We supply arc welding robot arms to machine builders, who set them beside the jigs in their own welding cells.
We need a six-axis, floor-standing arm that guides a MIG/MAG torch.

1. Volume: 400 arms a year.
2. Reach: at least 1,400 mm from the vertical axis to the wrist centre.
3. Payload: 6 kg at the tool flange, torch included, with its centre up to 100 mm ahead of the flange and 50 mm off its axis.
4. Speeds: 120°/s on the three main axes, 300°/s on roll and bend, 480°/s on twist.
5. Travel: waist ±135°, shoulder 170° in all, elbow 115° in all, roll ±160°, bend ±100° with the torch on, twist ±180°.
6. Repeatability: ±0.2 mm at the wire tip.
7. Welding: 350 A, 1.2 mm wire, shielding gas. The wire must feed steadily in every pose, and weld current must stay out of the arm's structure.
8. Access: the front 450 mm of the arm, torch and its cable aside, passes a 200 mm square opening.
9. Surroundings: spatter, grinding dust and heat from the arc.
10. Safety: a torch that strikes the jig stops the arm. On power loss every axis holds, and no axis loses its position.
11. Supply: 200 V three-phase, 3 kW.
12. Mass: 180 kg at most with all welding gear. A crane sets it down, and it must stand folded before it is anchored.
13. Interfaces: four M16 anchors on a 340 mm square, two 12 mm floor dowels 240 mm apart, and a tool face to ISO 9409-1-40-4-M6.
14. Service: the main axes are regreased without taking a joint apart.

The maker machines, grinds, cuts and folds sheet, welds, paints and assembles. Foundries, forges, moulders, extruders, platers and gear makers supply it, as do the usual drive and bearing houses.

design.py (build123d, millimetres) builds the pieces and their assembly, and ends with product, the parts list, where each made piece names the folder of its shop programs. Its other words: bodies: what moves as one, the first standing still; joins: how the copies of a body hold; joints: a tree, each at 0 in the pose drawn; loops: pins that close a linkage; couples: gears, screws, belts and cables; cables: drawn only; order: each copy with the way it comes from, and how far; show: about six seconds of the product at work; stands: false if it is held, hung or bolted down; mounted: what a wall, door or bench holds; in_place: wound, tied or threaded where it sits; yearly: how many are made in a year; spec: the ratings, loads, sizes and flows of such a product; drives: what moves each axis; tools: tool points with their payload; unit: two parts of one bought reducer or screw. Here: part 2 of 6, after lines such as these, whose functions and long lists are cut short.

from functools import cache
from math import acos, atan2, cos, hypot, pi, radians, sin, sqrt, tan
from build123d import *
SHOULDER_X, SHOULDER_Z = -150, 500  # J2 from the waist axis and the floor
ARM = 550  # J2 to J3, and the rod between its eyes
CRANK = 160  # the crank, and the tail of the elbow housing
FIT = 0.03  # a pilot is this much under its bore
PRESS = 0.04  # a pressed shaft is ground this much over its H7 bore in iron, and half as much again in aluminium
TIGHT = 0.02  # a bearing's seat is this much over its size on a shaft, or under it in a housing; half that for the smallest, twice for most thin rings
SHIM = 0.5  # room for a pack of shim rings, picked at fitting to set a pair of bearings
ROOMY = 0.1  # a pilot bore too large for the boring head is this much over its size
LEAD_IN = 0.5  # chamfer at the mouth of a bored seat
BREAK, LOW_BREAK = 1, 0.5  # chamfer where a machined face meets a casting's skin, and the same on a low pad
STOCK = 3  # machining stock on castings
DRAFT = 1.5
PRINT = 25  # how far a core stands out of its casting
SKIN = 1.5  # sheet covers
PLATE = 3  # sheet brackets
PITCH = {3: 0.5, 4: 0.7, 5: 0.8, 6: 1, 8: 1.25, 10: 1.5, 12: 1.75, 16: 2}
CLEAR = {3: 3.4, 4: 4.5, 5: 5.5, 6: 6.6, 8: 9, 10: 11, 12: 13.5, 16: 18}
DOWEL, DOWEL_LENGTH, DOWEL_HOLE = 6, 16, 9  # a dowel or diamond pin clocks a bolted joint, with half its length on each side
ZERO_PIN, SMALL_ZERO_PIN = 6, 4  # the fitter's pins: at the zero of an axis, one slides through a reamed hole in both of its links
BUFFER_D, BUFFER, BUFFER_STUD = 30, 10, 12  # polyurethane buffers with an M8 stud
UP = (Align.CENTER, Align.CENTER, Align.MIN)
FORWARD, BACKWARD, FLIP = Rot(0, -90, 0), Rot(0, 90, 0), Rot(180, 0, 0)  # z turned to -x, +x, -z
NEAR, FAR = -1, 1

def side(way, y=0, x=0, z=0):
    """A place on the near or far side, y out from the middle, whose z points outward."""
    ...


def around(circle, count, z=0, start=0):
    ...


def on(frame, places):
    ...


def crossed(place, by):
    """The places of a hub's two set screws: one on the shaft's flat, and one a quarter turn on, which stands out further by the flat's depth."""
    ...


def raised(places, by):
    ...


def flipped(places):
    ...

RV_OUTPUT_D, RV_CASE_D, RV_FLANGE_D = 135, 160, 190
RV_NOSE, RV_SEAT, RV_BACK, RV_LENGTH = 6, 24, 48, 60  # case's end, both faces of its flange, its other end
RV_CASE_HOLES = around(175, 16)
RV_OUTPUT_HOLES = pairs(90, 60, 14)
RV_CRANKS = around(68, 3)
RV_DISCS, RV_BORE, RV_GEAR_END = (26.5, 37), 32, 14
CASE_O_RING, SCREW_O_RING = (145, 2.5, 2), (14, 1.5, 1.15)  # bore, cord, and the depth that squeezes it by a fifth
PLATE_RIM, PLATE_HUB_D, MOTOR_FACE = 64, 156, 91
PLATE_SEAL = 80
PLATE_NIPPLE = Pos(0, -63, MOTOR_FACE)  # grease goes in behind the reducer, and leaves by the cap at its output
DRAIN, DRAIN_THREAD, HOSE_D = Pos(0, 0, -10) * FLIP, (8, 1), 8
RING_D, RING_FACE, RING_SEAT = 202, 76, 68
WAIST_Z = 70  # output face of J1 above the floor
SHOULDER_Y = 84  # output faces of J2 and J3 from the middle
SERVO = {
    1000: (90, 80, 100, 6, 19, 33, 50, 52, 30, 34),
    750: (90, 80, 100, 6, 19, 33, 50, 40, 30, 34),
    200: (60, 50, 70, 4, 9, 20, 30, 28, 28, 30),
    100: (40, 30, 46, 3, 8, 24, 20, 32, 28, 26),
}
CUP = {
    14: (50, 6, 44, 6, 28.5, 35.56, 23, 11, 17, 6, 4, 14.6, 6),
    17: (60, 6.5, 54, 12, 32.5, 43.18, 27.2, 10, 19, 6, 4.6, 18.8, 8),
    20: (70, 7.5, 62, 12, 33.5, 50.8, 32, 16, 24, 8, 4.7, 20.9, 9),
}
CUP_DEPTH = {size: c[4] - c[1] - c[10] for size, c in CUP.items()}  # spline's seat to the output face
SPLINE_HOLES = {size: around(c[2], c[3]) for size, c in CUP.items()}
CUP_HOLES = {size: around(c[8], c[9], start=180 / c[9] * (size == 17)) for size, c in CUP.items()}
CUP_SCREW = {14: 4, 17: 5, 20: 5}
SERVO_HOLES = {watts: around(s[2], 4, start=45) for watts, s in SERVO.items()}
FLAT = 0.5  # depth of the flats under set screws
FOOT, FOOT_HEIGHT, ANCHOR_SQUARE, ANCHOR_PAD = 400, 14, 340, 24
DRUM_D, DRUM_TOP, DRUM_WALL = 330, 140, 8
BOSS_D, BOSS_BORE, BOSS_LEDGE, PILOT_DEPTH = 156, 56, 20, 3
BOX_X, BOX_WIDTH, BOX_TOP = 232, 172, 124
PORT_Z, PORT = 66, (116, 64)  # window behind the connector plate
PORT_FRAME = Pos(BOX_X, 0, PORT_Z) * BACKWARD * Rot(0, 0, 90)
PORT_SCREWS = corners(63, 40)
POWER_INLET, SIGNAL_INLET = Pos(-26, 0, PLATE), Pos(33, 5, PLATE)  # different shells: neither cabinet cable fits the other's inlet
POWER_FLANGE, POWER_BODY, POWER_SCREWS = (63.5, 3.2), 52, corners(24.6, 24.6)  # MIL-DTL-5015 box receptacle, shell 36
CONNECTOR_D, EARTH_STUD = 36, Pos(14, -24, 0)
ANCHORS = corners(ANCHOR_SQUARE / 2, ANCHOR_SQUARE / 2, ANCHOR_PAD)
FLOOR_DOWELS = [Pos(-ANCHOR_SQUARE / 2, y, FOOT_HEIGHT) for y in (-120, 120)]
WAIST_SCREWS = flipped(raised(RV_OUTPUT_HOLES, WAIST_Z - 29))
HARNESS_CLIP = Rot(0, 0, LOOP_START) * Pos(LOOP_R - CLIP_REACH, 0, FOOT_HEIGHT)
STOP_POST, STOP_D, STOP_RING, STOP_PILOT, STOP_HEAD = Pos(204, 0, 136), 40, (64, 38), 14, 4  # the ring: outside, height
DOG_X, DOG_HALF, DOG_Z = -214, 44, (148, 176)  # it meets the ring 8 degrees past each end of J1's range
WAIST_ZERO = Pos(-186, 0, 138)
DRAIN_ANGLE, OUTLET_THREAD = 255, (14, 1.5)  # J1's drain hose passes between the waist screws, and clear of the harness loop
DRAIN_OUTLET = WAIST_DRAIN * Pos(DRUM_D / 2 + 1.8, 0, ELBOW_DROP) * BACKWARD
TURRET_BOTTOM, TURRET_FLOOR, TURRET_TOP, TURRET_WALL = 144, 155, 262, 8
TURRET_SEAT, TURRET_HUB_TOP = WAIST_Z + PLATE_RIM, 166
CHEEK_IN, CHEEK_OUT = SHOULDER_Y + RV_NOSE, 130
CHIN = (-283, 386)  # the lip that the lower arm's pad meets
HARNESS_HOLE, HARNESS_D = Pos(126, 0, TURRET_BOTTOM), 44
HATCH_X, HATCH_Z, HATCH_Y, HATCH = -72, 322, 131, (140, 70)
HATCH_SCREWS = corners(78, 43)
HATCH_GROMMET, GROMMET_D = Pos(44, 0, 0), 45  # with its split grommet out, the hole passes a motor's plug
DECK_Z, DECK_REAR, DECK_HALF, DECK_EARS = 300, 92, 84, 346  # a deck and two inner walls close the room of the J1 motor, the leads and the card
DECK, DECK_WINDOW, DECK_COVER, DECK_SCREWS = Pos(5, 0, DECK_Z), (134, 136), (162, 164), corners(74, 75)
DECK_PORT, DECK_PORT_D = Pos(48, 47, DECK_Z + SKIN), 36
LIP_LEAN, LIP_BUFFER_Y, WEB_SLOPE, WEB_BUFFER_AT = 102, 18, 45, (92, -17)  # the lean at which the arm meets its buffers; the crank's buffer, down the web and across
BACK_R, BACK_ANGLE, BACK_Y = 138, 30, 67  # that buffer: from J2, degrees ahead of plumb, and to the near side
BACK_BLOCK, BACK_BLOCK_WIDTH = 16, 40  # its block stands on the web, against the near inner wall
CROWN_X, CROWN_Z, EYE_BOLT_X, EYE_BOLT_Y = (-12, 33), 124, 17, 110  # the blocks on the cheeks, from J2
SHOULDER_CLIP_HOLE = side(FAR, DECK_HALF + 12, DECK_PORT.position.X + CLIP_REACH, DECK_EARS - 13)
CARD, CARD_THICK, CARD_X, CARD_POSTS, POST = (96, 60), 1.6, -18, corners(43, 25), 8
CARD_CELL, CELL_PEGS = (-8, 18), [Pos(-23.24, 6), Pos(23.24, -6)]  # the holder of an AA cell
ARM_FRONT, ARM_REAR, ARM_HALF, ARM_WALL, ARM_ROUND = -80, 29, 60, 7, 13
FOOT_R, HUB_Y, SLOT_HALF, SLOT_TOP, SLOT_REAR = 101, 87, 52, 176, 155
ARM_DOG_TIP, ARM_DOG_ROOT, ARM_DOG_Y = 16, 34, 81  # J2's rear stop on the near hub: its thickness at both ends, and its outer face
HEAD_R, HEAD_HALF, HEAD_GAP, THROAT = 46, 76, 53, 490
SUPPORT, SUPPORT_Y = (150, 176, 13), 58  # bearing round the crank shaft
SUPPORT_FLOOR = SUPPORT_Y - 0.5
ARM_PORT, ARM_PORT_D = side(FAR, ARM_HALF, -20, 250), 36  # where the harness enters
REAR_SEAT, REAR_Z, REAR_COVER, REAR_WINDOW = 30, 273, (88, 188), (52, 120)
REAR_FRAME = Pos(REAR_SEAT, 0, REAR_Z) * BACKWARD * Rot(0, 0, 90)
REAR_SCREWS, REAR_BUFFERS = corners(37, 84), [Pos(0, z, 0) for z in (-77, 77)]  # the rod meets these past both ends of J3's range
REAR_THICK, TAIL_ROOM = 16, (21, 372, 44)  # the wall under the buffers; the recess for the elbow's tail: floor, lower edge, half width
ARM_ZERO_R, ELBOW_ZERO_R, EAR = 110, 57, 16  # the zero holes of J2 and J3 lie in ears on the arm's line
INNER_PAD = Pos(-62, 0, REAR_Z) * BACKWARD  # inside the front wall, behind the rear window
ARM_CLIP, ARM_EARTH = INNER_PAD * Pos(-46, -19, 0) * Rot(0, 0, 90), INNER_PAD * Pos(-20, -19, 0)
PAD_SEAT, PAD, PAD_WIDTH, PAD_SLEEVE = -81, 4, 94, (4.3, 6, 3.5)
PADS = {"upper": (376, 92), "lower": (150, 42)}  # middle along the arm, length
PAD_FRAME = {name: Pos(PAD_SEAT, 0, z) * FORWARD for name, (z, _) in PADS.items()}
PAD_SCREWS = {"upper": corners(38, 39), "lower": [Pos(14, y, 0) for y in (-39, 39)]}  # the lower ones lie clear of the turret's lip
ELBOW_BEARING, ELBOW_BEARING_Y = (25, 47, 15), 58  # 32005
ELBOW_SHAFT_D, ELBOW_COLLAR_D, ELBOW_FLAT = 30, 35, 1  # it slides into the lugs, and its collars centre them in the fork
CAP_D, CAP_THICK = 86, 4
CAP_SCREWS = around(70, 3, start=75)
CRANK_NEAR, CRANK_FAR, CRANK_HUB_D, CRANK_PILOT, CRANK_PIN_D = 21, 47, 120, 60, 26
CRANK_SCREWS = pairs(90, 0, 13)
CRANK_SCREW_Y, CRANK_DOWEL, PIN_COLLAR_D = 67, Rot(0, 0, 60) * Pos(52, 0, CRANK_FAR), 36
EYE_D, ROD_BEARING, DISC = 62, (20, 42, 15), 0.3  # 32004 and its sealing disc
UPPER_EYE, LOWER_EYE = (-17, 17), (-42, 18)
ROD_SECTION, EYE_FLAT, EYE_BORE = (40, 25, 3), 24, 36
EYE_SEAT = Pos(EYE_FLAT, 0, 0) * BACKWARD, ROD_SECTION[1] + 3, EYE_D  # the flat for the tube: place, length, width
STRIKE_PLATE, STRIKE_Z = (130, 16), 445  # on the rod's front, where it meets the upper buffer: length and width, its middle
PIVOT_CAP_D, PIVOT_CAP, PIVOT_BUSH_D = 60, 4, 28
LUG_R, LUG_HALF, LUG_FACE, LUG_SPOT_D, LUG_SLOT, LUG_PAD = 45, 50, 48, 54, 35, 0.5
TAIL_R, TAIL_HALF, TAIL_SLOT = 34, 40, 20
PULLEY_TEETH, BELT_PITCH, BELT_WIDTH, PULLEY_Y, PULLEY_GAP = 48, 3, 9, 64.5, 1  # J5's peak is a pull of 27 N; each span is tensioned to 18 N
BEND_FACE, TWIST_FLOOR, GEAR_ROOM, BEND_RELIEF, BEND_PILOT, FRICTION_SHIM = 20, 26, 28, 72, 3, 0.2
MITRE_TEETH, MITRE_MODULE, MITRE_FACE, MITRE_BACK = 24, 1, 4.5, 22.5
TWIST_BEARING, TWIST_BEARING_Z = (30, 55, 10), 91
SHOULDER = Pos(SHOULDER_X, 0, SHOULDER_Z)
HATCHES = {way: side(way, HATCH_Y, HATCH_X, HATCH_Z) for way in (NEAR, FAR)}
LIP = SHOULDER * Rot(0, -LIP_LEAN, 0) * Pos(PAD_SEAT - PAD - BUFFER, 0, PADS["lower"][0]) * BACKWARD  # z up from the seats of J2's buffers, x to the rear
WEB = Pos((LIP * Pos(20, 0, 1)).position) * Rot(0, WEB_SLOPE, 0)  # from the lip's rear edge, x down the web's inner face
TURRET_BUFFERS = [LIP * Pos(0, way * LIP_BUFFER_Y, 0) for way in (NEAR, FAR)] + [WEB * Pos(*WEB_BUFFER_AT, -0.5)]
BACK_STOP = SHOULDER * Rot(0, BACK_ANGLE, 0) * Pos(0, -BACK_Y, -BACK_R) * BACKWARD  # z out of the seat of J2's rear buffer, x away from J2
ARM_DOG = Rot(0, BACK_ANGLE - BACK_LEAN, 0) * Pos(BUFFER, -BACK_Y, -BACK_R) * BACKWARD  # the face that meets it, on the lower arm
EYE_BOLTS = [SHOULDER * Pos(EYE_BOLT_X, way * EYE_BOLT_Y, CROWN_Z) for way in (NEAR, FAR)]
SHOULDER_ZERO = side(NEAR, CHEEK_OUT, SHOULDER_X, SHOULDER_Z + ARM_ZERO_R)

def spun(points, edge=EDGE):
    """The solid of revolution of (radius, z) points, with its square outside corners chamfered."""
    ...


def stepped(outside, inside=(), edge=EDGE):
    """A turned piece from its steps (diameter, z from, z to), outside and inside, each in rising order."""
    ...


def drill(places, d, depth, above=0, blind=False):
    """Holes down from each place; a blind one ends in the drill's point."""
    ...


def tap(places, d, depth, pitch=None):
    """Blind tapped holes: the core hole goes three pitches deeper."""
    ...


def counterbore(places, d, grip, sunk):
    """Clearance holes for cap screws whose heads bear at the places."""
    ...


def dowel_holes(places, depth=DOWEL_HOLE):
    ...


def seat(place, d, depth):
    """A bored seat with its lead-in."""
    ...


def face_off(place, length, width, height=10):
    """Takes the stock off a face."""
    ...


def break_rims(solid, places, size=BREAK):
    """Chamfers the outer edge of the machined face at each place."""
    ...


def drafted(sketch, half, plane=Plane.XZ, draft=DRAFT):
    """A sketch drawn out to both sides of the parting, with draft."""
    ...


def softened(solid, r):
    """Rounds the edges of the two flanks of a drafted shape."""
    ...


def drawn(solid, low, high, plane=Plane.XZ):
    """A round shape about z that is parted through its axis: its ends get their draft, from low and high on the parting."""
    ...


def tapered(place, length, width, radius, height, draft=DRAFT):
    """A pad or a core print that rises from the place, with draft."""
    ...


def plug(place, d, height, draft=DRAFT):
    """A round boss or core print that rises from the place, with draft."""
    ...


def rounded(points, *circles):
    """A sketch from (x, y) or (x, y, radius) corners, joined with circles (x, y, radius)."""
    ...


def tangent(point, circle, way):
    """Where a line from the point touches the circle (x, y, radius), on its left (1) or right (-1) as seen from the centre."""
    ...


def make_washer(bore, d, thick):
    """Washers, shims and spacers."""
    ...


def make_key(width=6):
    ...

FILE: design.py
@cache
def make_crossed_ring(inner):
    d, outer, width = TWIST_BEARING
    mid = (d + outer) / 4
    with BuildPart() as ring:
        if inner:
            add(spun([(d / 2, 0), (mid - 0.6, 0), (mid - 0.6, 2.4), (mid + 2, 5), (mid - 0.6, 7.6), (mid - 0.6, width), (d / 2, width)]))
        else:
            add(spun([(outer / 2, 0), (outer / 2, width), (mid + 0.6, width), (mid + 0.6, 6.45), (mid + 2.05, 5), (mid + 0.6, 3.55), (mid + 0.6, 0)]))
    return ring.part


# ================================================================ bought drives
def servo_ends(watts):
    """Where flange, stator, brake and encoder end, behind the mounting face."""
    size, *_, stack, brake, encoder = SERVO[watts]
    flange = {90: 10, 60: 6, 40: 4}[size]
    return flange, flange + stack + 16, flange + stack + 16 + brake, flange + stack + 16 + brake + encoder


def servo_section(size):
    return rounded([(i * size / 2, j * size / 2) for i, j in ((1, 0.36), (0.36, 1), (-0.36, 1), (-1, 0.36), (-1, -0.36), (-0.36, -1), (0.36, -1), (1, -0.36))])


def servo_plugs(watts):
    """The mouths of the power and the encoder plug; both face +y. The 100 W motor has flying leads instead, which leave its outlets sideways."""
    _, stator, _, end = servo_ends(watts)
    size = SERVO[watts][0]
    return (0, size / 2 + size / 7.5, stator - 2 - size / 6), (0, 0.4 * size + size / 7.5, end - 6 - size / 8)


SHAFT_TAP = Pos(0, 0, -SERVO[750][5]) * FLIP  # the thread in the end of a main motor's shaft


@cache
def make_servo_case(watts):
    size, pilot, _, screw, shaft, *_ = SERVO[watts]
    flange, stator, *_ = servo_ends(watts)
    with BuildPart() as case:
        with BuildSketch():
            RectangleRounded(size, size, size / 9)
        extrude(amount=flange)
        extrude(servo_section(size), amount=stator)
        add(stepped([(pilot - FIT, -2.5, 1)]))
        with Locations((0, size / 2, stator - 2 - size / 6)):
            Box(size / 3, size / 3.75, size / 3)  # power plug
        drill([Pos(0, 0, stator)], shaft + 0.06, stator + 3)
        drill([Pos(0, 0, stator - 2)], 0.88 * size, stator - flange - 4)
        drill(raised(SERVO_HOLES[watts], flange), screw if watts == 100 else CLEAR[screw], flange)
    return case.part


@cache
def make_servo_stator(watts):
    size, rotor, stack = SERVO[watts][0], SERVO[watts][6], SERVO[watts][7]
    a = servo_ends(watts)[0] + 8
    b = a + stack
    with BuildPart() as stator:  # the stack with its end windings
        add(stepped([(0.8 * size, a - 5, a), (0.88 * size, a, b), (0.8 * size, b, b + 5)], [(rotor + 4, a - 5, a), (rotor + 1, a, b), (rotor + 4, b, b + 5)]))
    return stator.part


@cache
def make_servo_rotor(watts):
    size, _, _, _, shaft, length, rotor, stack, brake, _ = SERVO[watts]
    flange, stator, rear, _ = servo_ends(watts)
    magnets, disc = flange + 8, stator + brake / 3
    with BuildPart() as part:
        add(stepped([(shaft, -length, magnets), (rotor, magnets, magnets + stack), (shaft, magnets + stack, disc), (0.66 * size, disc, disc + 3),
                     (shaft, disc + 3, rear + 7), (0.5 * size, rear + 7, rear + 8.5)], edge=0.3))
        if size == 90:
            add(Pos(0, 0, -18) * make_key(6 - TIGHT), mode=Mode.SUBTRACT)  # P9
            tap([SHAFT_TAP], 6, 14)
        else:
            face_off(Pos(shaft / 2 - FLAT, 0, -length + 4) * BACKWARD, 18, shaft)
    return part.part


@cache
def make_servo_brake(watts):
    size, shaft, brake = SERVO[watts][0], SERVO[watts][4], SERVO[watts][8]
    _, stator, rear, _ = servo_ends(watts)
    disc = stator + brake / 3
    with BuildPart() as part:
        extrude(Plane.XY.offset(stator) * servo_section(size), amount=brake)
        drill([Pos(0, 0, rear)], shaft + 1, brake)
        drill([Pos(0, 0, disc + 3.2)], 0.7 * size, 3.4)
    return part.part


@cache
def make_servo_encoder(watts):
    size = SERVO[watts][0]
    _, _, rear, end = servo_ends(watts)
    with BuildPart() as cap:
        add(stepped([(0.8 * size, rear, end)], edge=2))
        with Locations((0, 0.4 * size, end - 6 - size / 8)):
            Box(size / 3.5, size / 3.75, size / 4)  # signal plug
        drill([Pos(0, 0, rear + 11)], 0.66 * size, 11)
    return cap.part


@cache
def make_reducer_case():
    with BuildPart() as case:
        add(stepped([(RV_CASE_D - FIT, RV_NOSE, RV_SEAT), (RV_FLANGE_D, RV_SEAT, RV_BACK), (RV_CASE_D - FIT, RV_BACK, RV_LENGTH)],
                    [(149, RV_NOSE, 14), (RV_OUTPUT_D + 0.06, 14, 26), (128, 26, 47.5), (RV_OUTPUT_D + 0.06, 47.5, RV_LENGTH)]))
        with Locations(*around(128, 40, RV_DISCS[0])):
            Cylinder(2.5, 20.5, align=UP)  # ring pins
        drill(raised(RV_CASE_HOLES, RV_BACK), CLEAR[8], RV_BACK - RV_SEAT)
    return case.part


def reducer_posts(grow):
    with BuildSketch() as posts:
        with PolarLocations(43.5, 3, 60):
            SlotOverall(40 + 2 * grow, 19 + 2 * grow, rotation=90)
    return posts.sketch


@cache
def make_reducer_carrier(tapped):
    with BuildPart() as carrier:
        add(stepped([(RV_OUTPUT_D - FIT, 0, 25.95)], [(RV_BORE, 0, 25.95)]))
        extrude(Plane.XY.offset(25) * reducer_posts(0), amount=24)
        add(stepped([(RV_OUTPUT_D - FIT, 47.55, RV_LENGTH)], [(RV_BORE, 47.55, RV_LENGTH)]))
        drill(raised(RV_CRANKS, 22.5), 48, 9)
        drill(raised(RV_CRANKS, RV_LENGTH - 2), 16, RV_LENGTH - 8)
        if tapped:
            drill(flipped(RV_OUTPUT_HOLES), 12, 22)
        else:
            drill(flipped(RV_OUTPUT_HOLES), CLEAR[12], RV_LENGTH)
    return carrier.part


@cache
def make_reducer_disc():
    with BuildPart() as disc:
        with BuildSketch():
            Circle(61.2)
            with PolarLocations(62.5, 39):
                Circle(3.2, mode=Mode.SUBTRACT)
            Circle(16, mode=Mode.SUBTRACT)
            add(reducer_posts(1.5), mode=Mode.SUBTRACT)
            with Locations(*RV_CRANKS):
                Circle(12, mode=Mode.SUBTRACT)
        extrude(amount=10)
    return disc.part


@cache
def make_reducer_crankshaft():
    with BuildPart() as crank:  # with its planet gear, whose teeth are left smooth
        add(stepped([(16, 6, 14), (46.6, 14, 22), (16, 22, RV_DISCS[0]), (24, RV_DISCS[0], 47), (16, 47, RV_LENGTH - 2)], edge=0))
    return crank.part


@cache
def make_reducer_input_gear():
    floor = MOTOR_FACE - SERVO[750][5]
    with BuildPart() as gear:  # its teeth are left smooth; a bolt draws it onto the end of the motor's shaft
        add(stepped([(21, RV_GEAR_END, 22), (18, 22, 52), (28, 52, MOTOR_FACE - 3)], [(CLEAR[6], RV_GEAR_END, floor), (19, floor, MOTOR_FACE - 3)]))
        with Locations((9, 0, MOTOR_FACE - 16)):
            Box(6.6, 6, 28, mode=Mode.SUBTRACT)
    return gear.part


@cache
def make_circular_spline(size):
    outer, width, _, _, _, teeth, *_ = CUP[size]
    with BuildPart() as ring:  # the fine teeth are drawn as smooth faces
        add(stepped([(outer - FIT, 0, width)], [(1.002 * teeth, 0, width)]))
        drill(raised(SPLINE_HOLES[size], width), 3.5, width)
    return ring.part


def cup_boss(size):
    return round(0.084 * CUP[size][5], 1)


@cache
def make_flexspline(size):
    _, width, _, _, _, teeth, boss, bore, *_ = CUP[size]
    r, t, low = 0.4965 * teeth, 0.012 * teeth, -CUP_DEPTH[size]
    with BuildPart() as cup:
        add(spun([(bore / 2, low), (boss / 2, low), (boss / 2, low + 1), (r - 4 * t, low + 1), (r - t / 2, low + 1 + 3.5 * t), (r - t / 2, -t), (r, 0), (r, width),
                  (r - 1.5 * t, width), (r - 1.5 * t, low + 1 + 4 * t), (r - 4.5 * t, low + 1 + t), (boss / 2, low + 1 + t), (boss / 2, low + cup_boss(size)),
                  (bore / 2, low + cup_boss(size))], 0.3))
        drill(raised(CUP_HOLES[size], low + cup_boss(size)), CLEAR[CUP_SCREW[size]], cup_boss(size))
    return cup.part


def make_friction_shim():
    with BuildPart() as shim:  # lets the six screws of the J5 cup hold three times its peak torque
        add(make_washer(CUP[17][7] + 0.1, CUP[17][6], FRICTION_SHIM))
        drill(raised(CUP_HOLES[17], FRICTION_SHIM), CLEAR[CUP_SCREW[17]], FRICTION_SHIM)
    return shim.part


def wave_screws(size, r=None, by=FLAT):
    """The heads of the set screws in a wave generator's hub, or the mouths of their threads at r."""
    return crossed(Pos(r or CUP[size][12] / 2 - FLAT + 3, 0, CUP[size][1] + CUP[size][10] / 2) * BACKWARD, by)


def wave_threads(size):
    return wave_screws(size, CUP[size][11] / 2, 0)


@cache
def make_wave_generator(size):
    _, width, _, _, _, teeth, _, _, _, _, high, hub, shaft = CUP[size]
    race, top = 0.41 * teeth, width - 0.3
    with BuildPart() as plug:
        add(spun([(shaft / 2, 0), (0.475 * teeth, 0), (0.475 * teeth, top), (race + 1.2, top), (race + 1.2, width / 2), (race - 1.2, width / 2), (race - 1.2, top),
                  (hub / 2, top), (hub / 2, width + high), (shaft / 2, width + high)], 0.3))
        drill(wave_threads(size), 3, hub / 2 - 1, 1)
    return plug.part


PULLEY_RIM, PULLEY_HUB, PULLEY_LENGTH = 49, 12.7, 20.2  # over the flanges; flange, teeth and flange; with the hub
PULLEY_THREADS = crossed(Pos(8, 0, (PULLEY_HUB + PULLEY_LENGTH) / 2) * BACKWARD, 0)
PULLEY_SCREWS = crossed(PULLEY_THREADS[0] * Pos(0, 0, -FLAT), FLAT)


@cache
def make_pulley():
    tip = PULLEY_TEETH * BELT_PITCH / (2 * pi) - 0.38
    with BuildPart() as pulley:
        add(stepped([(PULLEY_RIM, 0, 1.2), (2 * tip, 1.2, 11.5), (PULLEY_RIM, 11.5, PULLEY_HUB), (16, PULLEY_HUB, PULLEY_LENGTH)], [(8, 0, PULLEY_LENGTH)], 0.2))
        with BuildSketch(Plane.XY.offset(1.2)):
            with PolarLocations(tip - 0.3, PULLEY_TEETH):
                Circle(0.98)
        extrude(amount=10.3, mode=Mode.SUBTRACT)
        drill(PULLEY_THREADS, 4, 5.5, 1)
    return pulley.part


@cache
def make_belt(centres):
    inside = PULLEY_TEETH * BELT_PITCH / pi - 0.72
    with BuildPart() as belt:
        with BuildSketch():
            with Locations((centres / 2, 0)):
                SlotCenterToCenter(centres, inside + 2.3)
                SlotCenterToCenter(centres, inside, mode=Mode.SUBTRACT)
                with GridLocations(BELT_PITCH, inside, int(centres / BELT_PITCH) - 4, 2):
                    Rectangle(1.7, 2.2)  # teeth of the free runs
        extrude(amount=BELT_WIDTH / 2, both=True)
    return belt.part


MITRE_SCREW = Pos(4 - FLAT + 4, 0, MITRE_BACK - 4) * BACKWARD


@cache
def make_mitre_gear():
    """The pitch cones meet at the origin; the hub lies toward +z."""
    r, m, c = MITRE_TEETH * MITRE_MODULE / 2, MITRE_MODULE, cos(pi / 4)
    toe = 1 - MITRE_FACE * c / r
    flank = [(-1.4 * m, 0.98 * m), (-0.5 * m, 0.87 * m), (0, 0.735 * m), (0.5 * m, 0.54 * m), (0.95 * m, 0.3 * m)]  # height over the pitch cone, half thickness
    heel = [Vector(r + h * c, way * t, r - h * c) for way, points in ((1, flank), (-1, flank[::-1])) for h, t in points]
    tooth = Solid.make_loft([Wire.make_polygon([p * f for p in heel]) for f in (toe, 1)], ruled=True)
    root, top = r - 1.25 * m * c, r + 1.25 * m * c
    with BuildPart() as gear:
        add(spun([(4, top * toe), (root * toe, top * toe), (root, top), (root - 1.5, top + 1.5), (8, top + 1.5), (8, MITRE_BACK - 0.5), (5.2, MITRE_BACK - 0.5),
                  (5.2, MITRE_BACK), (4, MITRE_BACK)], 0))
        with PolarLocations(0, MITRE_TEETH):
            add(tooth)
        drill([MITRE_SCREW], 4, 5, 2)
    return gear.part


# ================================================================ base and turret
def base_outside():
    """The casting as moulded, parted under its foot."""
    floor = Pos(0, 0, -STOCK)
    with BuildPart() as base:
        add(tapered(floor, FOOT, FOOT, 30, FOOT_HEIGHT + STOCK))
        with BuildSketch(Plane.XZ):
            add(rounded([(0, 0), (DRUM_D / 2 + 12, 0), (DRUM_D / 2 + 11, FOOT_HEIGHT - 0.5), (DRUM_D / 2 + 2.5, FOOT_HEIGHT + 1, 6), (DRUM_D / 2 - 0.5, DRUM_TOP, 2), (0, DRUM_TOP)]))
        revolve(axis=Axis.Z)
        add(tapered(floor * Pos(BOX_X - 54.5, 0, 0), 120, BOX_WIDTH + 6, 12, BOX_TOP + STOCK - 3))
        add(tapered(STOP_POST * Pos(-9, 0, -20), 72, 66, 10, 17, 3))  # ties the stop's boss to the drum
        add(plug(STOP_POST * Pos(0, 0, -4), 54, 4 + STOCK, 5))
        add(tapered(Pos(WAIST_ZERO.position.X + 9, 0, 0), 42, 22, 6, WAIST_ZERO.position.Z))  # the rib of the zero hole
        add([plug(Pos(p.position.X, p.position.Y, 0), 52, ANCHOR_PAD + STOCK - 1, 5) for p in ANCHORS])
    return base.part


def base_room():
    """The core: the harness room round the boss, the connector box and its window."""
    inner, boss = DRUM_D / 2 - DRUM_WALL, BOSS_D / 2
    with BuildPart() as room:
        add(spun([(0, -STOCK), (32, -STOCK), (31, 10), (BOSS_LEDGE, 10), (BOSS_BORE / 2 - 2, WAIST_Z + PILOT_DEPTH + STOCK), (boss - 1, WAIST_Z + PILOT_DEPTH + STOCK), (boss + 1, FOOT_HEIGHT + 6),
                  (boss + 7, FOOT_HEIGHT), (inner - 4, FOOT_HEIGHT), (inner + 2, FOOT_HEIGHT + 6), (inner - 2, DRUM_TOP + PRINT), (0, DRUM_TOP + PRINT)], 0))
        add(tapered(Pos(BOX_X - 70, 0, FOOT_HEIGHT + 6), 116, BOX_WIDTH - 18, 8, BOX_TOP - FOOT_HEIGHT - 18))
        add(plug(Pos(STOP_POST.position.X, 0, BOX_TOP - 4) * FLIP, 46, 22, 10), mode=Mode.SUBTRACT)
        add(tapered(PORT_FRAME * Pos(0, 0, -16), *PORT, 8, 30))
        add(tapered(Pos(BOX_X + 24, 0, -STOCK), 34, PORT[0] + 12, 4, PORT_Z + PORT[1] / 2 + 6))
    return room.part


DRAIN_DEPTH = DRUM_D / 2 - BOSS_LEDGE + 1  # through drum and boss


def make_base():
    with BuildPart() as base:
        add(base_outside())
        add(base_room(), mode=Mode.SUBTRACT)
        face_off(FLIP, 600, 600)
        face_off(PORT_FRAME, 200, 200)
        drill([Pos(0, 0, WAIST_Z + PILOT_DEPTH + 5)], BOSS_D + 4, 5)
        seat(Pos(0, 0, WAIST_Z + PILOT_DEPTH), RV_OUTPUT_D + ROOMY, PILOT_DEPTH)
        drill(raised(ANCHORS, 5), 56, 5)
        drill(ANCHORS, CLEAR[16], ANCHOR_PAD)
        drill(FLOOR_DOWELS, 12, FOOT_HEIGHT)
        drill([HARNESS_CLIP], 6, FOOT_HEIGHT)
        counterbore(WAIST_SCREWS, 12, 30, WAIST_Z)
        drill(raised([STOP_POST], 4), 58, 4)
        seat(STOP_POST, STOP_D, STOP_PILOT)
        drill([STOP_POST], 16, 42)
        drill([WAIST_ZERO], ZERO_PIN, 14, blind=True)
        drill([DRAIN_OUTLET], OUTLET_THREAD[0], DRUM_WALL + 4, 2)
        drill([DRAIN_OUTLET], OUTLET_THREAD[0] - OUTLET_THREAD[1], DRAIN_DEPTH)
        drill(on(PORT_FRAME, PORT_SCREWS), 5, 16)
        break_rims(base, [FLIP, PORT_FRAME, STOP_POST, *ANCHORS])
    return base.part


def make_stop_post():
    ring = STOP_RING[1]
    with BuildPart() as post:  # its pilot takes the shear, and its screw is tightened to 90 kN
        add(stepped([(STOP_D - FIT, -STOP_PILOT, ring), (STOP_D + 8, ring, ring + STOP_HEAD)], [(CLEAR[16], -STOP_PILOT, ring + STOP_HEAD)]))
    return post.part


def make_connector_plate():
    with BuildPart() as plate:
        with BuildSketch():
            RectangleRounded(148, 96, 6)
        extrude(amount=PLATE)
        drill([SIGNAL_INLET], CONNECTOR_D + 0.4, PLATE)
        drill([POWER_INLET], POWER_BODY + 1, PLATE)
        drill(on(POWER_INLET, POWER_SCREWS), CLEAR[4], PLATE)
        drill(raised(PORT_SCREWS, PLATE), CLEAR[5], PLATE)
        drill(raised([EARTH_STUD], PLATE), CLEAR[6], PLATE)
    return plate.part


def cheek_outline(inset=0):
    """A cheek of the turret from the side: it leans forward to the shoulder ring."""
    ring = (SHOULDER_X, SHOULDER_Z, RING_D / 2 - inset)
    chin, heel = (CHIN[0] + 1.2 * inset, CHIN[1]), (98 - inset, 215)
    return rounded([(-95 + inset, 180), (98 - inset, 180), heel, tangent(heel, ring, 1), ring[:2], tangent(chin, ring, -1), (*chin, 24 - inset), (-95 + inset, 200 + inset / 2)], ring)


def profile(frame, x, z, *corner):
    """A point of the frame as seen from the side."""
    at = (frame * Pos(x, 0, z)).position
    return at.X, at.Z, *corner


def turret_outside():
    """The casting as moulded, parted on the robot's middle plane."""
    r = DRUM_D / 2
    with BuildPart() as turret:
        drum = revolve(Plane.XZ * rounded([(0, TURRET_SEAT), (r, TURRET_SEAT), (r, TURRET_TOP, 52), (0, TURRET_TOP)]), Axis.Z, mode=Mode.PRIVATE)
        add(drawn(drum, TURRET_BOTTOM - 1.5, TURRET_TOP - 1))
        add(drawn(stepped([(200, TURRET_SEAT - 10, TURRET_TOP)]), TURRET_SEAT - STOCK - 2, TURRET_FLOOR))
        add(softened(drafted(cheek_outline(-2), CHEEK_OUT, draft=1), 3))
        low, high = DOG_Z
        add(drafted(rounded([(DOG_X, low, 4), (-150, low), (-150, high + 10), (DOG_X, high, 4)]), DOG_HALF))
        add(drafted(rounded([(24, 235), (DECK_REAR, 235), (DECK_REAR, DECK_EARS, 10), (24, DECK_EARS)]), DECK_HALF + 12, draft=1))
        add(drafted(rounded([profile(LIP, *at) for at in ((-21, 3, 2), (-21, -13, 4), (28, -22), (24, 3))]), 46))
        front, rear = (SHOULDER_X + x for x in CROWN_X)
        crown = SHOULDER_Z + CROWN_Z + STOCK + 2
        add(drafted(rounded([(front - 2, crown - 40), (rear + 2, crown - 40), (rear + 2, crown, 3), (front - 2, crown, 3)]), CHEEK_OUT - 1, draft=1))
        add([tapered(HATCHES[way] * Pos(0, 0, -4), HATCH[0] + 36, HATCH[1] + 36, 10, 4, 10) for way in (NEAR, FAR)])
    return turret.part


def turret_room():
    """The core: the drum's inside up to the deck, the gap between the cheeks, their pockets, bores and hatches."""
    r, (x, z), under = DRUM_D / 2 - TURRET_WALL, CHIN, DECK_Z - TURRET_WALL
    top, foot = SHOULDER_Z + CROWN_Z + 20, profile(WEB, (WEB.position.Z - DECK_Z - 1) / sin(radians(WEB_SLOPE)), 0)
    with BuildPart() as room:
        with BuildSketch(Plane.XZ):
            add(rounded([(0, TURRET_SEAT - PRINT - 4), (PLATE_HUB_D / 2 - STOCK - 1, TURRET_SEAT - PRINT), (PLATE_HUB_D / 2 - STOCK, TURRET_HUB_TOP), (99, TURRET_HUB_TOP, 3), (101, TURRET_FLOOR, 3),
                         (r, TURRET_FLOOR, 5), (r, TURRET_TOP - 4 - TURRET_WALL, 40), (0, TURRET_TOP - TURRET_WALL)]))
        revolve(axis=Axis.Z)
        add(drafted(rounded([(0, 215), (DECK_REAR - TURRET_WALL, 215), (DECK_REAR - TURRET_WALL, under - 0.5, 6), (0, under - 0.5)]), DECK_HALF + 2, draft=1))
        add(tapered(DECK * Pos(0, 0, 2) * FLIP, *DECK_WINDOW, 10, TURRET_WALL + 6))
        add(drafted(rounded([foot, (DECK_REAR + 20, foot[1]), (DECK_REAR + 20, DECK_EARS + 20), (SHOULDER_X + 70, top, 20), (x - 10, top, 20), profile(LIP, -42, 1), profile(WEB, 0, 0)]), DECK_HALF, draft=1))
        add(drafted(rounded([(x - 20, z), (60, z), (SHOULDER_X + 62, top - 4, 20), (x - 6, top - 4, 20)]), CHEEK_IN, draft=1))
        add(tapered(DECK, DECK_COVER[0] + 2, DECK_COVER[1] + 2, 7, 4))  # flat seats for the cover and the buffers
        add([plug(place, BUFFER_D + 2, 4) for place in TURRET_BUFFERS])
        with BuildPart():  # the pockets in the cheeks: a rib parts the closed ones from those that open into the gap
            add(drafted(cheek_outline(10), CHEEK_OUT - TURRET_WALL - 1, draft=1))
            add(side(FAR, -CHEEK_OUT, SHOULDER_X, SHOULDER_Z) * Solid.make_cylinder(RING_D / 2 + 3, 2 * CHEEK_OUT), mode=Mode.SUBTRACT)
            split(bisect_by=Plane.XY.offset(225), keep=Keep.TOP)
            with Locations((0, 0, under)):
                Box(800, 2 * CHEEK_IN + 2, z + 2 - under, align=UP, mode=Mode.SUBTRACT)
            with Locations((0, 0, z - TURRET_WALL)):
                Box(800, 2 * CHEEK_OUT, TURRET_WALL + 2, align=UP, mode=Mode.SUBTRACT)
        for way in (NEAR, FAR):
            add(plug(side(way, CHEEK_IN - 5, SHOULDER_X, SHOULDER_Z), RV_CASE_D - 2 * STOCK, CHEEK_OUT - CHEEK_IN))
            add(plug(side(way, SHOULDER_Y + RV_SEAT + STOCK, SHOULDER_X, SHOULDER_Z), RV_FLANGE_D - 4, RV_SEAT + PRINT))
            add(tapered(HATCHES[way] * Pos(0, 0, -15), *HATCH, 8, 15 + PRINT))
        block = ((36, 6), (24, 0, 8), (-BUFFER_D / 2 - 2, 0, 1), (-7, -BACK_BLOCK, 2), (8, -BACK_BLOCK, 4), (28, -2 * BACK_BLOCK))
        extrude(Plane.XZ.offset(BACK_Y - BUFFER_D / 2 - 1) * rounded([profile(BACK_STOP, *at) for at in block]), amount=BACK_BLOCK_WIDTH, mode=Mode.SUBTRACT)
    return room.part


def make_turret():
    with BuildPart() as turret:
        add(turret_outside())
        add(turret_room(), mode=Mode.SUBTRACT)
        under = Pos(0, 0, TURRET_SEAT) * FLIP
        drill(raised([under], 10), 204, 10)
        seat(under, PLATE_HUB_D + ROOMY, TURRET_HUB_TOP - TURRET_SEAT + 1)
        tap(on(under, RV_CASE_HOLES), 8, 22)
        drill([HARNESS_HOLE * FLIP], HARNESS_D, TURRET_FLOOR - TURRET_BOTTOM + 1, STOCK)
        drill([SHOULDER_CLIP_HOLE], 6, 12)
        drill(on(DECK, DECK_SCREWS), 4, TURRET_WALL + 2)
        drill(TURRET_BUFFERS + [BACK_STOP], 8, 26)
        face_off(SHOULDER * Pos(0, 0, CROWN_Z), 100, 2 * CHEEK_OUT + 10)
        tap(EYE_BOLTS, 12, 21)
        drill([SHOULDER_ZERO], ZERO_PIN, CHEEK_OUT - CHEEK_IN)
        drill([WAIST_ZERO * FLIP], ZERO_PIN, DOG_Z[1] - WAIST_ZERO.position.Z + 10)
        for way in (NEAR, FAR):
            flange = side(way, SHOULDER_Y + RV_SEAT, SHOULDER_X, SHOULDER_Z)
            drill([flange], RV_FLANGE_D + 1, 0, CHEEK_OUT)
            seat(flange, RV_CASE_D + ROOMY, RV_SEAT)
            drill(on(flange, RV_CASE_HOLES), 8, RV_SEAT)
            drill(on(HATCHES[way], HATCH_SCREWS), 4, 12)
    return turret.part


def make_turret_cover():
    with BuildPart() as cover:
        with BuildSketch():
            RectangleRounded(*DECK_COVER, 6)
        extrude(amount=SKIN)
        drill(raised(DECK_SCREWS, SKIN), CLEAR[4], SKIN)
        drill([DECK.inverse() * DECK_PORT], DECK_PORT_D, SKIN)
    return cover.part


def make_service_cover():
    with BuildPart() as cover:
        with BuildSketch():
            RectangleRounded(HATCH[0] + 32, HATCH[1] + 32, 8)
        extrude(amount=SKIN)
        drill(raised(HATCH_SCREWS, SKIN), CLEAR[4], SKIN)
        drill(raised([HATCH_GROMMET], SKIN), GROMMET_D, SKIN)
    return cover.part


def make_battery_cover():
    with BuildPart() as cover:
        add(make_service_cover())
        drill(on(Pos(CARD_X, 0, SKIN), CARD_POSTS), CLEAR[3], SKIN)
    return cover.part


def make_battery_card():
    with BuildPart() as card:
        with BuildSketch():
            Rectangle(*CARD)
        extrude(amount=CARD_THICK)
        drill(raised(CARD_POSTS, CARD_THICK), 3.2, CARD_THICK)
        drill(on(Pos(*CARD_CELL, CARD_THICK), CELL_PEGS), 2.64, CARD_THICK)
    return card.part


@cache
def make_motor_plate():
    pilot, (bore, cord, deep) = SERVO[750][1], CASE_O_RING
    with BuildPart() as plate:
        add(stepped([(RV_FLANGE_D, RV_BACK, PLATE_RIM), (PLATE_HUB_D - FIT, PLATE_RIM, MOTOR_FACE)],
                    [(RV_CASE_D, RV_BACK, RV_LENGTH + 0.5), (bore + 2 * cord, RV_LENGTH + 0.5, RV_LENGTH + deep), (112, RV_LENGTH + deep, 73.5), (32, 73.5, PLATE_SEAL),
                     (40, PLATE_SEAL, MOTOR_FACE - 3), (pilot, MOTOR_FACE - 3, MOTOR_FACE)]))
        drill(raised(RV_CASE_HOLES, PLATE_RIM), CLEAR[8], PLATE_RIM - RV_BACK)
        tap(raised(SERVO_HOLES[750], MOTOR_FACE), 6, 11.5)
        tap([PLATE_NIPPLE], 6, 8)
        drill([PLATE_NIPPLE], 6 - PITCH[6], MOTOR_FACE - RV_LENGTH)
    return plate.part


@cache
def make_reducer_end_cap():
    low = DRAIN.position.Z
    with BuildPart() as cap:  # closes the reducer's bore, and is tapped for the drain
        add(stepped([(RV_BORE + 6, low, 0), (RV_BORE + PRESS, 0, 6)], [(RV_BORE - 6, 1, 6)]))
        drill([DRAIN], DRAIN_THREAD[0], 1 - low)
    return cap.part


@cache
def make_shoulder_ring():
    r, bore, skirt, start = RING_D / 2, (PLATE_HUB_D + ROOMY) / 2, RV_FLANGE_D / 2 + 0.5, CHEEK_OUT - SHOULDER_Y + 0.5
    with BuildPart() as ring:
        add(spun([(skirt, start), (r, start), (r, RING_FACE - 2), (r - 2, RING_FACE), (bore, RING_FACE), (bore, PLATE_RIM), (skirt, PLATE_RIM)]))
        counterbore(raised(RV_CASE_HOLES, RING_SEAT), 8, RING_SEAT - PLATE_RIM, 10)
    return ring.part


# ================================================================ lower arm, crank and rod
def arm_outline():
    foot, head = (0, 0, FOOT_R), (0, ARM, HEAD_R)
    hip, waist, bulge, chest = (ARM_FRONT, 112), (ARM_REAR, 130), (47, 470), (ARM_FRONT, 488)
    return rounded([(0, 0), tangent(waist, foot, -1), (*waist, 25), (ARM_REAR, 418, 30), (*bulge, 30), tangent(bulge, head, 1), head[:2], tangent(chest, head, -1),
                    (*chest, 40), (*hip, 60), tangent(hip, foot, 1)], foot, head)


def arm_outside():
    """The casting as moulded, parted on the robot's middle plane."""
    flare = [(ARM_HALF, -150), (ARM_HALF, 410, 120), (HEAD_HALF, 486, 120), (HEAD_HALF, ARM + 100)]
    with BuildPart() as arm:
        add(drafted(arm_outline(), HEAD_HALF + 5, draft=1))
        extrude(Plane.YZ * rounded(flare + [(-y, *rest) for y, *rest in flare[::-1]]), amount=150, both=True, mode=Mode.INTERSECT)
        flanks = [f for f in arm.faces() if abs(f.normal_at().Y) > 0.8]
        fillet([e for f in flanks for e in f.edges() if sum(e in g.edges() for g in flanks) == 1], ARM_ROUND)
        for way in (NEAR, FAR):
            add(plug(side(way, 30), 2 * FOOT_R - 3, HUB_Y + STOCK - 30, 1))
            add(plug(side(way, HEAD_GAP, z=ARM), CAP_D + 2, HEAD_HALF + STOCK - HEAD_GAP))
        tip, root = BUFFER_D / 2, FOOT_R - BACK_R
        dog = ((tip, 0, 2), (tip, ARM_DOG_TIP, 6), (root - 16, ARM_DOG_ROOT), (root - 6, -14), (root, 0, 6))
        extrude(Plane.XZ.offset(SLOT_HALF) * rounded([profile(ARM_DOG, *at) for at in dog]), amount=ARM_DOG_Y - SLOT_HALF, taper=1)
        add(tapered(side(NEAR, SLOT_HALF, z=ARM_ZERO_R - 6), EAR, EAR + 12, 5, SHOULDER_Y - SLOT_HALF))
        add(tapered(side(NEAR, HEAD_GAP - 2, z=ARM + ELBOW_ZERO_R - 8), EAR, EAR + 16, 5, 13))
        for x, z, width, length in [(PAD_SEAT + 1, z, PAD_WIDTH, length) for z, length in PADS.values()] + [(REAR_SEAT - 1, REAR_Z, *REAR_COVER)]:
            add(drafted(rounded([(x + i * (STOCK + 2), z + j * (length / 2 + 2), 2) for i, j in ((1, 1), (-1, 1), (-1, -1), (1, -1))]), width / 2 + 1))
    return arm.part

def arm_room():
    """The core: the hollow of the arm, the crank's slot, the gap of the fork, the bores and the rear window."""
    front, rear = ARM_FRONT + ARM_WALL, ARM_REAR - ARM_WALL
    with BuildPart() as room:
        add(softened(drafted(rounded([(front, 100), (rear, 100), (rear, THROAT + 20), (front + 14, THROAT + 20), (front, THROAT - 12)]), SLOT_HALF, draft=1), 6))
        for low, high in ((SLOT_TOP - 5, REAR_Z - REAR_WINDOW[1] / 2 + 5), (REAR_Z + REAR_WINDOW[1] / 2 - 5, 440)):
            add(drafted(rounded([(REAR_SEAT - REAR_THICK, low), (REAR_SEAT, low), (REAR_SEAT, high), (REAR_SEAT - REAR_THICK, high)]), SLOT_HALF + 1, draft=1), mode=Mode.SUBTRACT)
        add(tapered(INNER_PAD * Pos(-33, -19, -14), 50, 26, 6, 14, 10), mode=Mode.SUBTRACT)
        x, z, half = TAIL_ROOM
        add(drafted(rounded([(x, z, 4), (68, z), (68, 430), (x, 430)]), half, draft=1))
        add(drafted(rounded([(-66, -125), (SLOT_REAR, -125), (SLOT_REAR, SLOT_TOP), (front + 4, SLOT_TOP), (front + 1, 108), (-88, 30), (-66, -60)]), SLOT_HALF + 0.5, draft=1))
        add(drafted(rounded([(-110, THROAT), (0, THROAT), (0, 424), (72, 424), (72, ARM + 70), (-110, ARM + 70)]), HEAD_GAP, draft=1))
        add(plug(side(NEAR, SLOT_HALF - 5), BOSS_BORE, HUB_Y - SLOT_HALF + PRINT))
        add(plug(side(FAR, SLOT_HALF - 5), SUPPORT[1] - 12, HUB_Y - SLOT_HALF + PRINT))
        add([plug(side(way, HEAD_GAP - 5, z=ARM), ELBOW_BEARING[1] - 2 * STOCK, HEAD_HALF - HEAD_GAP + PRINT) for way in (NEAR, FAR)])
        add(drafted(rounded([(x, REAR_Z + j * REAR_WINDOW[1] / 2) for x, j in ((0, -1), (REAR_SEAT + PRINT, -1), (REAR_SEAT + PRINT, 1), (0, 1))]), REAR_WINDOW[0] / 2))
    return room.part


O_RING_RECESS = SCREW_O_RING[0] + 2 * SCREW_O_RING[1], SCREW_O_RING[2]


def output_holes(face):
    """Blind threads for a reducer's output screws; an O-ring round each keeps in the grease that creeps along it."""
    tap(on(face, RV_OUTPUT_HOLES), 12, 23)
    drill(on(face, RV_OUTPUT_HOLES), *O_RING_RECESS)


ARM_ZERO, HEAD_ZERO = side(NEAR, SHOULDER_Y, z=ARM_ZERO_R), side(NEAR, HEAD_HALF, z=ARM + ELBOW_ZERO_R)


def make_lower_arm():
    with BuildPart() as arm:
        add(arm_outside())
        add(arm_room(), mode=Mode.SUBTRACT)
        for way in (NEAR, FAR):
            drill([side(way, HUB_Y)], 2 * FOOT_R + 4, 0, 10)
            head = side(way, HEAD_HALF, z=ARM)
            drill([head], CAP_D + 6, 0, 10)
            seat(head, ELBOW_BEARING[1], HEAD_HALF - HEAD_GAP + 1)
            tap(on(LOWER_CAPS[way], CAP_SCREWS), 5, 12)
        seat(side(NEAR, HUB_Y), RV_OUTPUT_D + ROOMY, HUB_Y - SHOULDER_Y)
        output_holes(side(NEAR, SHOULDER_Y))
        seat(side(FAR, HUB_Y), SUPPORT[1] + ROOMY, HUB_Y - SUPPORT_FLOOR)
        drill([side(FAR, SUPPORT_FLOOR)], SUPPORT[1] - 7, SUPPORT_FLOOR - SLOT_HALF + 1)
        drill([ARM_PORT], ARM_PORT_D, ARM_HALF - SLOT_HALF + 1)
        face_off(REAR_FRAME, REAR_COVER[0] + 10, REAR_COVER[1] + 6)
        tap(on(REAR_FRAME, REAR_SCREWS), 4, 10)
        drill(on(REAR_FRAME, REAR_BUFFERS), 8, REAR_THICK + 1)
        tap([ARM_CLIP, ARM_EARTH], 6, 12)
        drill([ARM_ZERO], ZERO_PIN, 14, blind=True)
        drill([HEAD_ZERO], ZERO_PIN, HEAD_HALF - HEAD_GAP + 1)
        for name, (_, length) in PADS.items():
            face_off(PAD_FRAME[name], length + 6, PAD_WIDTH + 10)
            drill(on(PAD_FRAME[name], PAD_SCREWS[name]), 4, 11)
        break_rims(arm, [side(way, HUB_Y) for way in (NEAR, FAR)])
        break_rims(arm, [REAR_FRAME, *PAD_FRAME.values()], LOW_BREAK)
    return arm.part


LOWER_CAPS = {way: side(way, HEAD_HALF, z=ARM) for way in (NEAR, FAR)}


def make_arm_cover():
    with BuildPart() as cover:
        with BuildSketch():
            RectangleRounded(*REAR_COVER, 6)
        extrude(amount=SKIN)
        drill(raised(REAR_SCREWS, SKIN), CLEAR[4], SKIN)
        drill(raised(REAR_BUFFERS, SKIN), CLEAR[8], SKIN)
    return cover.part


def stop_pad(name):
    with BuildPart() as pad:
        with BuildSketch():
            RectangleRounded(PADS[name][1], PAD_WIDTH, 4)
        extrude(amount=PAD)
        drill(raised(PAD_SCREWS[name], PAD), PAD_SLEEVE[1], PAD)
    return pad.part


def make_upper_pad():
    return stop_pad("upper")


def make_lower_pad():
    return stop_pad("lower")


@cache
def make_elbow_cap():
    r, spigot, back = CAP_D / 2, (ELBOW_BEARING[1] - FIT) / 2, ELBOW_BEARING_Y + ELBOW_BEARING[2] + SHIM - HEAD_HALF
    with BuildPart() as cap:
        add(spun([(0, 0), (spigot - 3.5, 0), (spigot - 3.5, back), (spigot, back), (spigot, 0), (r, 0), (r, CAP_THICK - 1), (r - 1, CAP_THICK), (29, CAP_THICK),
                  (27, CAP_THICK + 3), (22, CAP_THICK + 4), (0, CAP_THICK + 4)]))
        drill(raised(CAP_SCREWS, CAP_THICK), CLEAR[5], CAP_THICK)
    return cap.part


SHAFT_FLAT = Pos(ELBOW_FLAT - ELBOW_SHAFT_D / 2, 0, 0) * FORWARD, 36, ELBOW_SHAFT_D  # under the two bolts: place, length, width


def make_elbow_shaft():
    d, y = ELBOW_BEARING[0], ELBOW_BEARING_Y
    end = y + ELBOW_BEARING[2] - 0.5
    with BuildPart() as shaft:
        add(stepped([(d + TIGHT, -end, -y), (ELBOW_COLLAR_D, -y, -LUG_FACE), (ELBOW_SHAFT_D - TIGHT / 2, -LUG_FACE, y - 0.5), (d + TIGHT, y - 0.5, end)]))
        face_off(*SHAFT_FLAT)
    return shaft.part


def make_elbow_collar():
    with BuildPart() as collar:  # the far bearing clamps it against the lug, and the seal runs on it
        add(stepped([(ELBOW_COLLAR_D, LUG_FACE, ELBOW_BEARING_Y)], [(ELBOW_SHAFT_D + TIGHT, LUG_FACE, ELBOW_BEARING_Y)]))
    return collar.part


def crank_outside():
    """The casting as moulded, parted on its near face: z runs to the far side."""
    hub, eye = CRANK_HUB_D / 2, EYE_D / 2
    c = (hub - eye) / CRANK
    s = (1 - c * c) ** 0.5
    outline = rounded([(hub * c, -hub * s), (CRANK + eye * c, -eye * s), (CRANK + eye * c, eye * s), (hub * c, hub * s)], (0, 0, hub), (CRANK, 0, eye))
    with BuildPart() as crank:
        extrude(Plane.XY.offset(CRANK_NEAR - STOCK) * outline, amount=CRANK_FAR - CRANK_NEAR + 2 * STOCK, taper=DRAFT)
        add(plug(Pos(0, 0, CRANK_FAR + STOCK) * FLIP, CRANK_PILOT - 2 * STOCK, CRANK_FAR - CRANK_NEAR + 2 * STOCK, 2), mode=Mode.SUBTRACT)
        add(tapered(Pos(96, 0, CRANK_FAR + STOCK) * FLIP, 66, 48, 16, 17, 10), mode=Mode.SUBTRACT)
    return crank.part


def make_crank():
    thick = CRANK_FAR - CRANK_NEAR
    with BuildPart() as crank:
        add(crank_outside())
        face_off(Pos(0, 0, CRANK_FAR), 500, 200)
        face_off(Pos(0, 0, CRANK_NEAR) * FLIP, 500, 200)
        seat(Pos(0, 0, CRANK_FAR), CRANK_PILOT, thick)
        seat(Pos(CRANK, 0, CRANK_NEAR) * FLIP, CRANK_PIN_D, thick)
        drill(raised(CRANK_SCREWS, CRANK_FAR), 10, thick)
        dowel_holes([CRANK_DOWEL])
    return crank.part


def make_crank_shaft():
    d, shoulder = SUPPORT[0], SUPPORT_Y + SUPPORT[2]
    with BuildPart() as shaft:
        add(stepped([(CRANK_PILOT - FIT, CRANK_FAR - 6, CRANK_FAR), (d + 2 * TIGHT, CRANK_FAR, shoulder), (d + 7, shoulder, HUB_Y)],
                    [(48, CRANK_FAR - 6, SHOULDER_Y), (RV_OUTPUT_D, SHOULDER_Y, HUB_Y)]))
        output_holes(Pos(0, 0, SHOULDER_Y))
        counterbore(raised(CRANK_SCREWS, CRANK_SCREW_Y), 10, CRANK_SCREW_Y - CRANK_FAR, 30)
        drill([CRANK_DOWEL * FLIP], DOWEL, SHOULDER_Y - CRANK_FAR)
    return shaft.part


CRANK_PIN_END = LOWER_EYE[0] - DISC + SHIM


def make_crank_pin():
    far = LOWER_EYE[1] + DISC
    with BuildPart() as pin:
        add(stepped([(ROD_BEARING[0], CRANK_PIN_END, far), (PIN_COLLAR_D, far, CRANK_NEAR), (CRANK_PIN_D + PRESS, CRANK_NEAR, CRANK_FAR - 0.5)]))
        tap([Pos(0, 0, CRANK_PIN_END) * FLIP], 8, 18.5)
        tap([Pos(0, 0, CRANK_FAR - 0.5)], 12, 17.5)  # a bolt draws the collar against the crank
    return pin.part


def pivot_cap(d, bush, bore):
    """The round cap of a rod pivot, with its face's round recess; its bush reaches down to the bearing's sealing disc, and shims seat it on the pin."""
    r, b = PIVOT_CAP_D / 2, d / 2
    inside = [(CLEAR[8] / 2, -bush + bore), (ROD_BEARING[0] / 2 + 0.01, -bush + bore), (ROD_BEARING[0] / 2 + 0.01, -bush)] if bore else [(CLEAR[8] / 2, -bush)]
    with BuildPart() as cap:
        add(spun([(b, -bush), (b, 0), (r, 0), (r, PIVOT_CAP - 1), (r - 2, PIVOT_CAP), (18, PIVOT_CAP), (18, PIVOT_CAP - 1.5), (CLEAR[8] / 2, PIVOT_CAP - 1.5)] + inside))
    return cap.part


PIN_END = TAIL_HALF - 4  # the rod pin reaches this far to each side


@cache
def make_pivot_cap():
    # its ground and plated bush is a light press in the tail, so the pivot has no play
    return pivot_cap(PIVOT_BUSH_D + TIGHT, TAIL_HALF - UPPER_EYE[1] - DISC, PIN_END + SHIM - UPPER_EYE[1] - DISC)


def make_crank_pin_cap():
    return pivot_cap(PIVOT_BUSH_D - FIT, 1 - DISC, 0)


def make_rod_pin():
    with BuildPart() as pin:
        add(stepped([(ROD_BEARING[0], -PIN_END, PIN_END)]))
        tap([Pos(0, 0, PIN_END), Pos(0, 0, -PIN_END) * FLIP], 8, 16)
    return pin.part


def eye_faces(ends):
    return Pos(0, 0, ends[0]) * FLIP, Pos(0, 0, ends[1])


def rod_eye(ends):
    """An eye about z, with a flat toward +x on which the tube is welded."""
    (near, far), (_, d, width) = ends, ROD_BEARING
    with BuildPart() as eye:
        add(stepped([(EYE_D, near, far)], edge=LEAD_IN))
        drill([Pos(0, 0, far)], EYE_BORE, far - near)
        for face in eye_faces(ends):
            seat(face, d - TIGHT, width)
        face_off(*EYE_SEAT)
    return eye.part


def make_upper_eye():
    return rod_eye(UPPER_EYE)


def make_lower_eye():
    return rod_eye(LOWER_EYE)


def make_rod_tube():
    w, h, wall = ROD_SECTION
    with BuildPart() as tube:
        with BuildSketch(Plane.XY.offset(EYE_FLAT)):
            RectangleRounded(w, h, wall + 1)
            RectangleRounded(w - 2 * wall, h - 2 * wall, 1, mode=Mode.SUBTRACT)
        extrude(amount=ARM - 2 * EYE_FLAT)
    return tube.part


def make_strike_plate():
    with BuildPart() as plate:
        with BuildSketch():
            RectangleRounded(*STRIKE_PLATE, 3)
        extrude(amount=PLATE)
    return plate.part
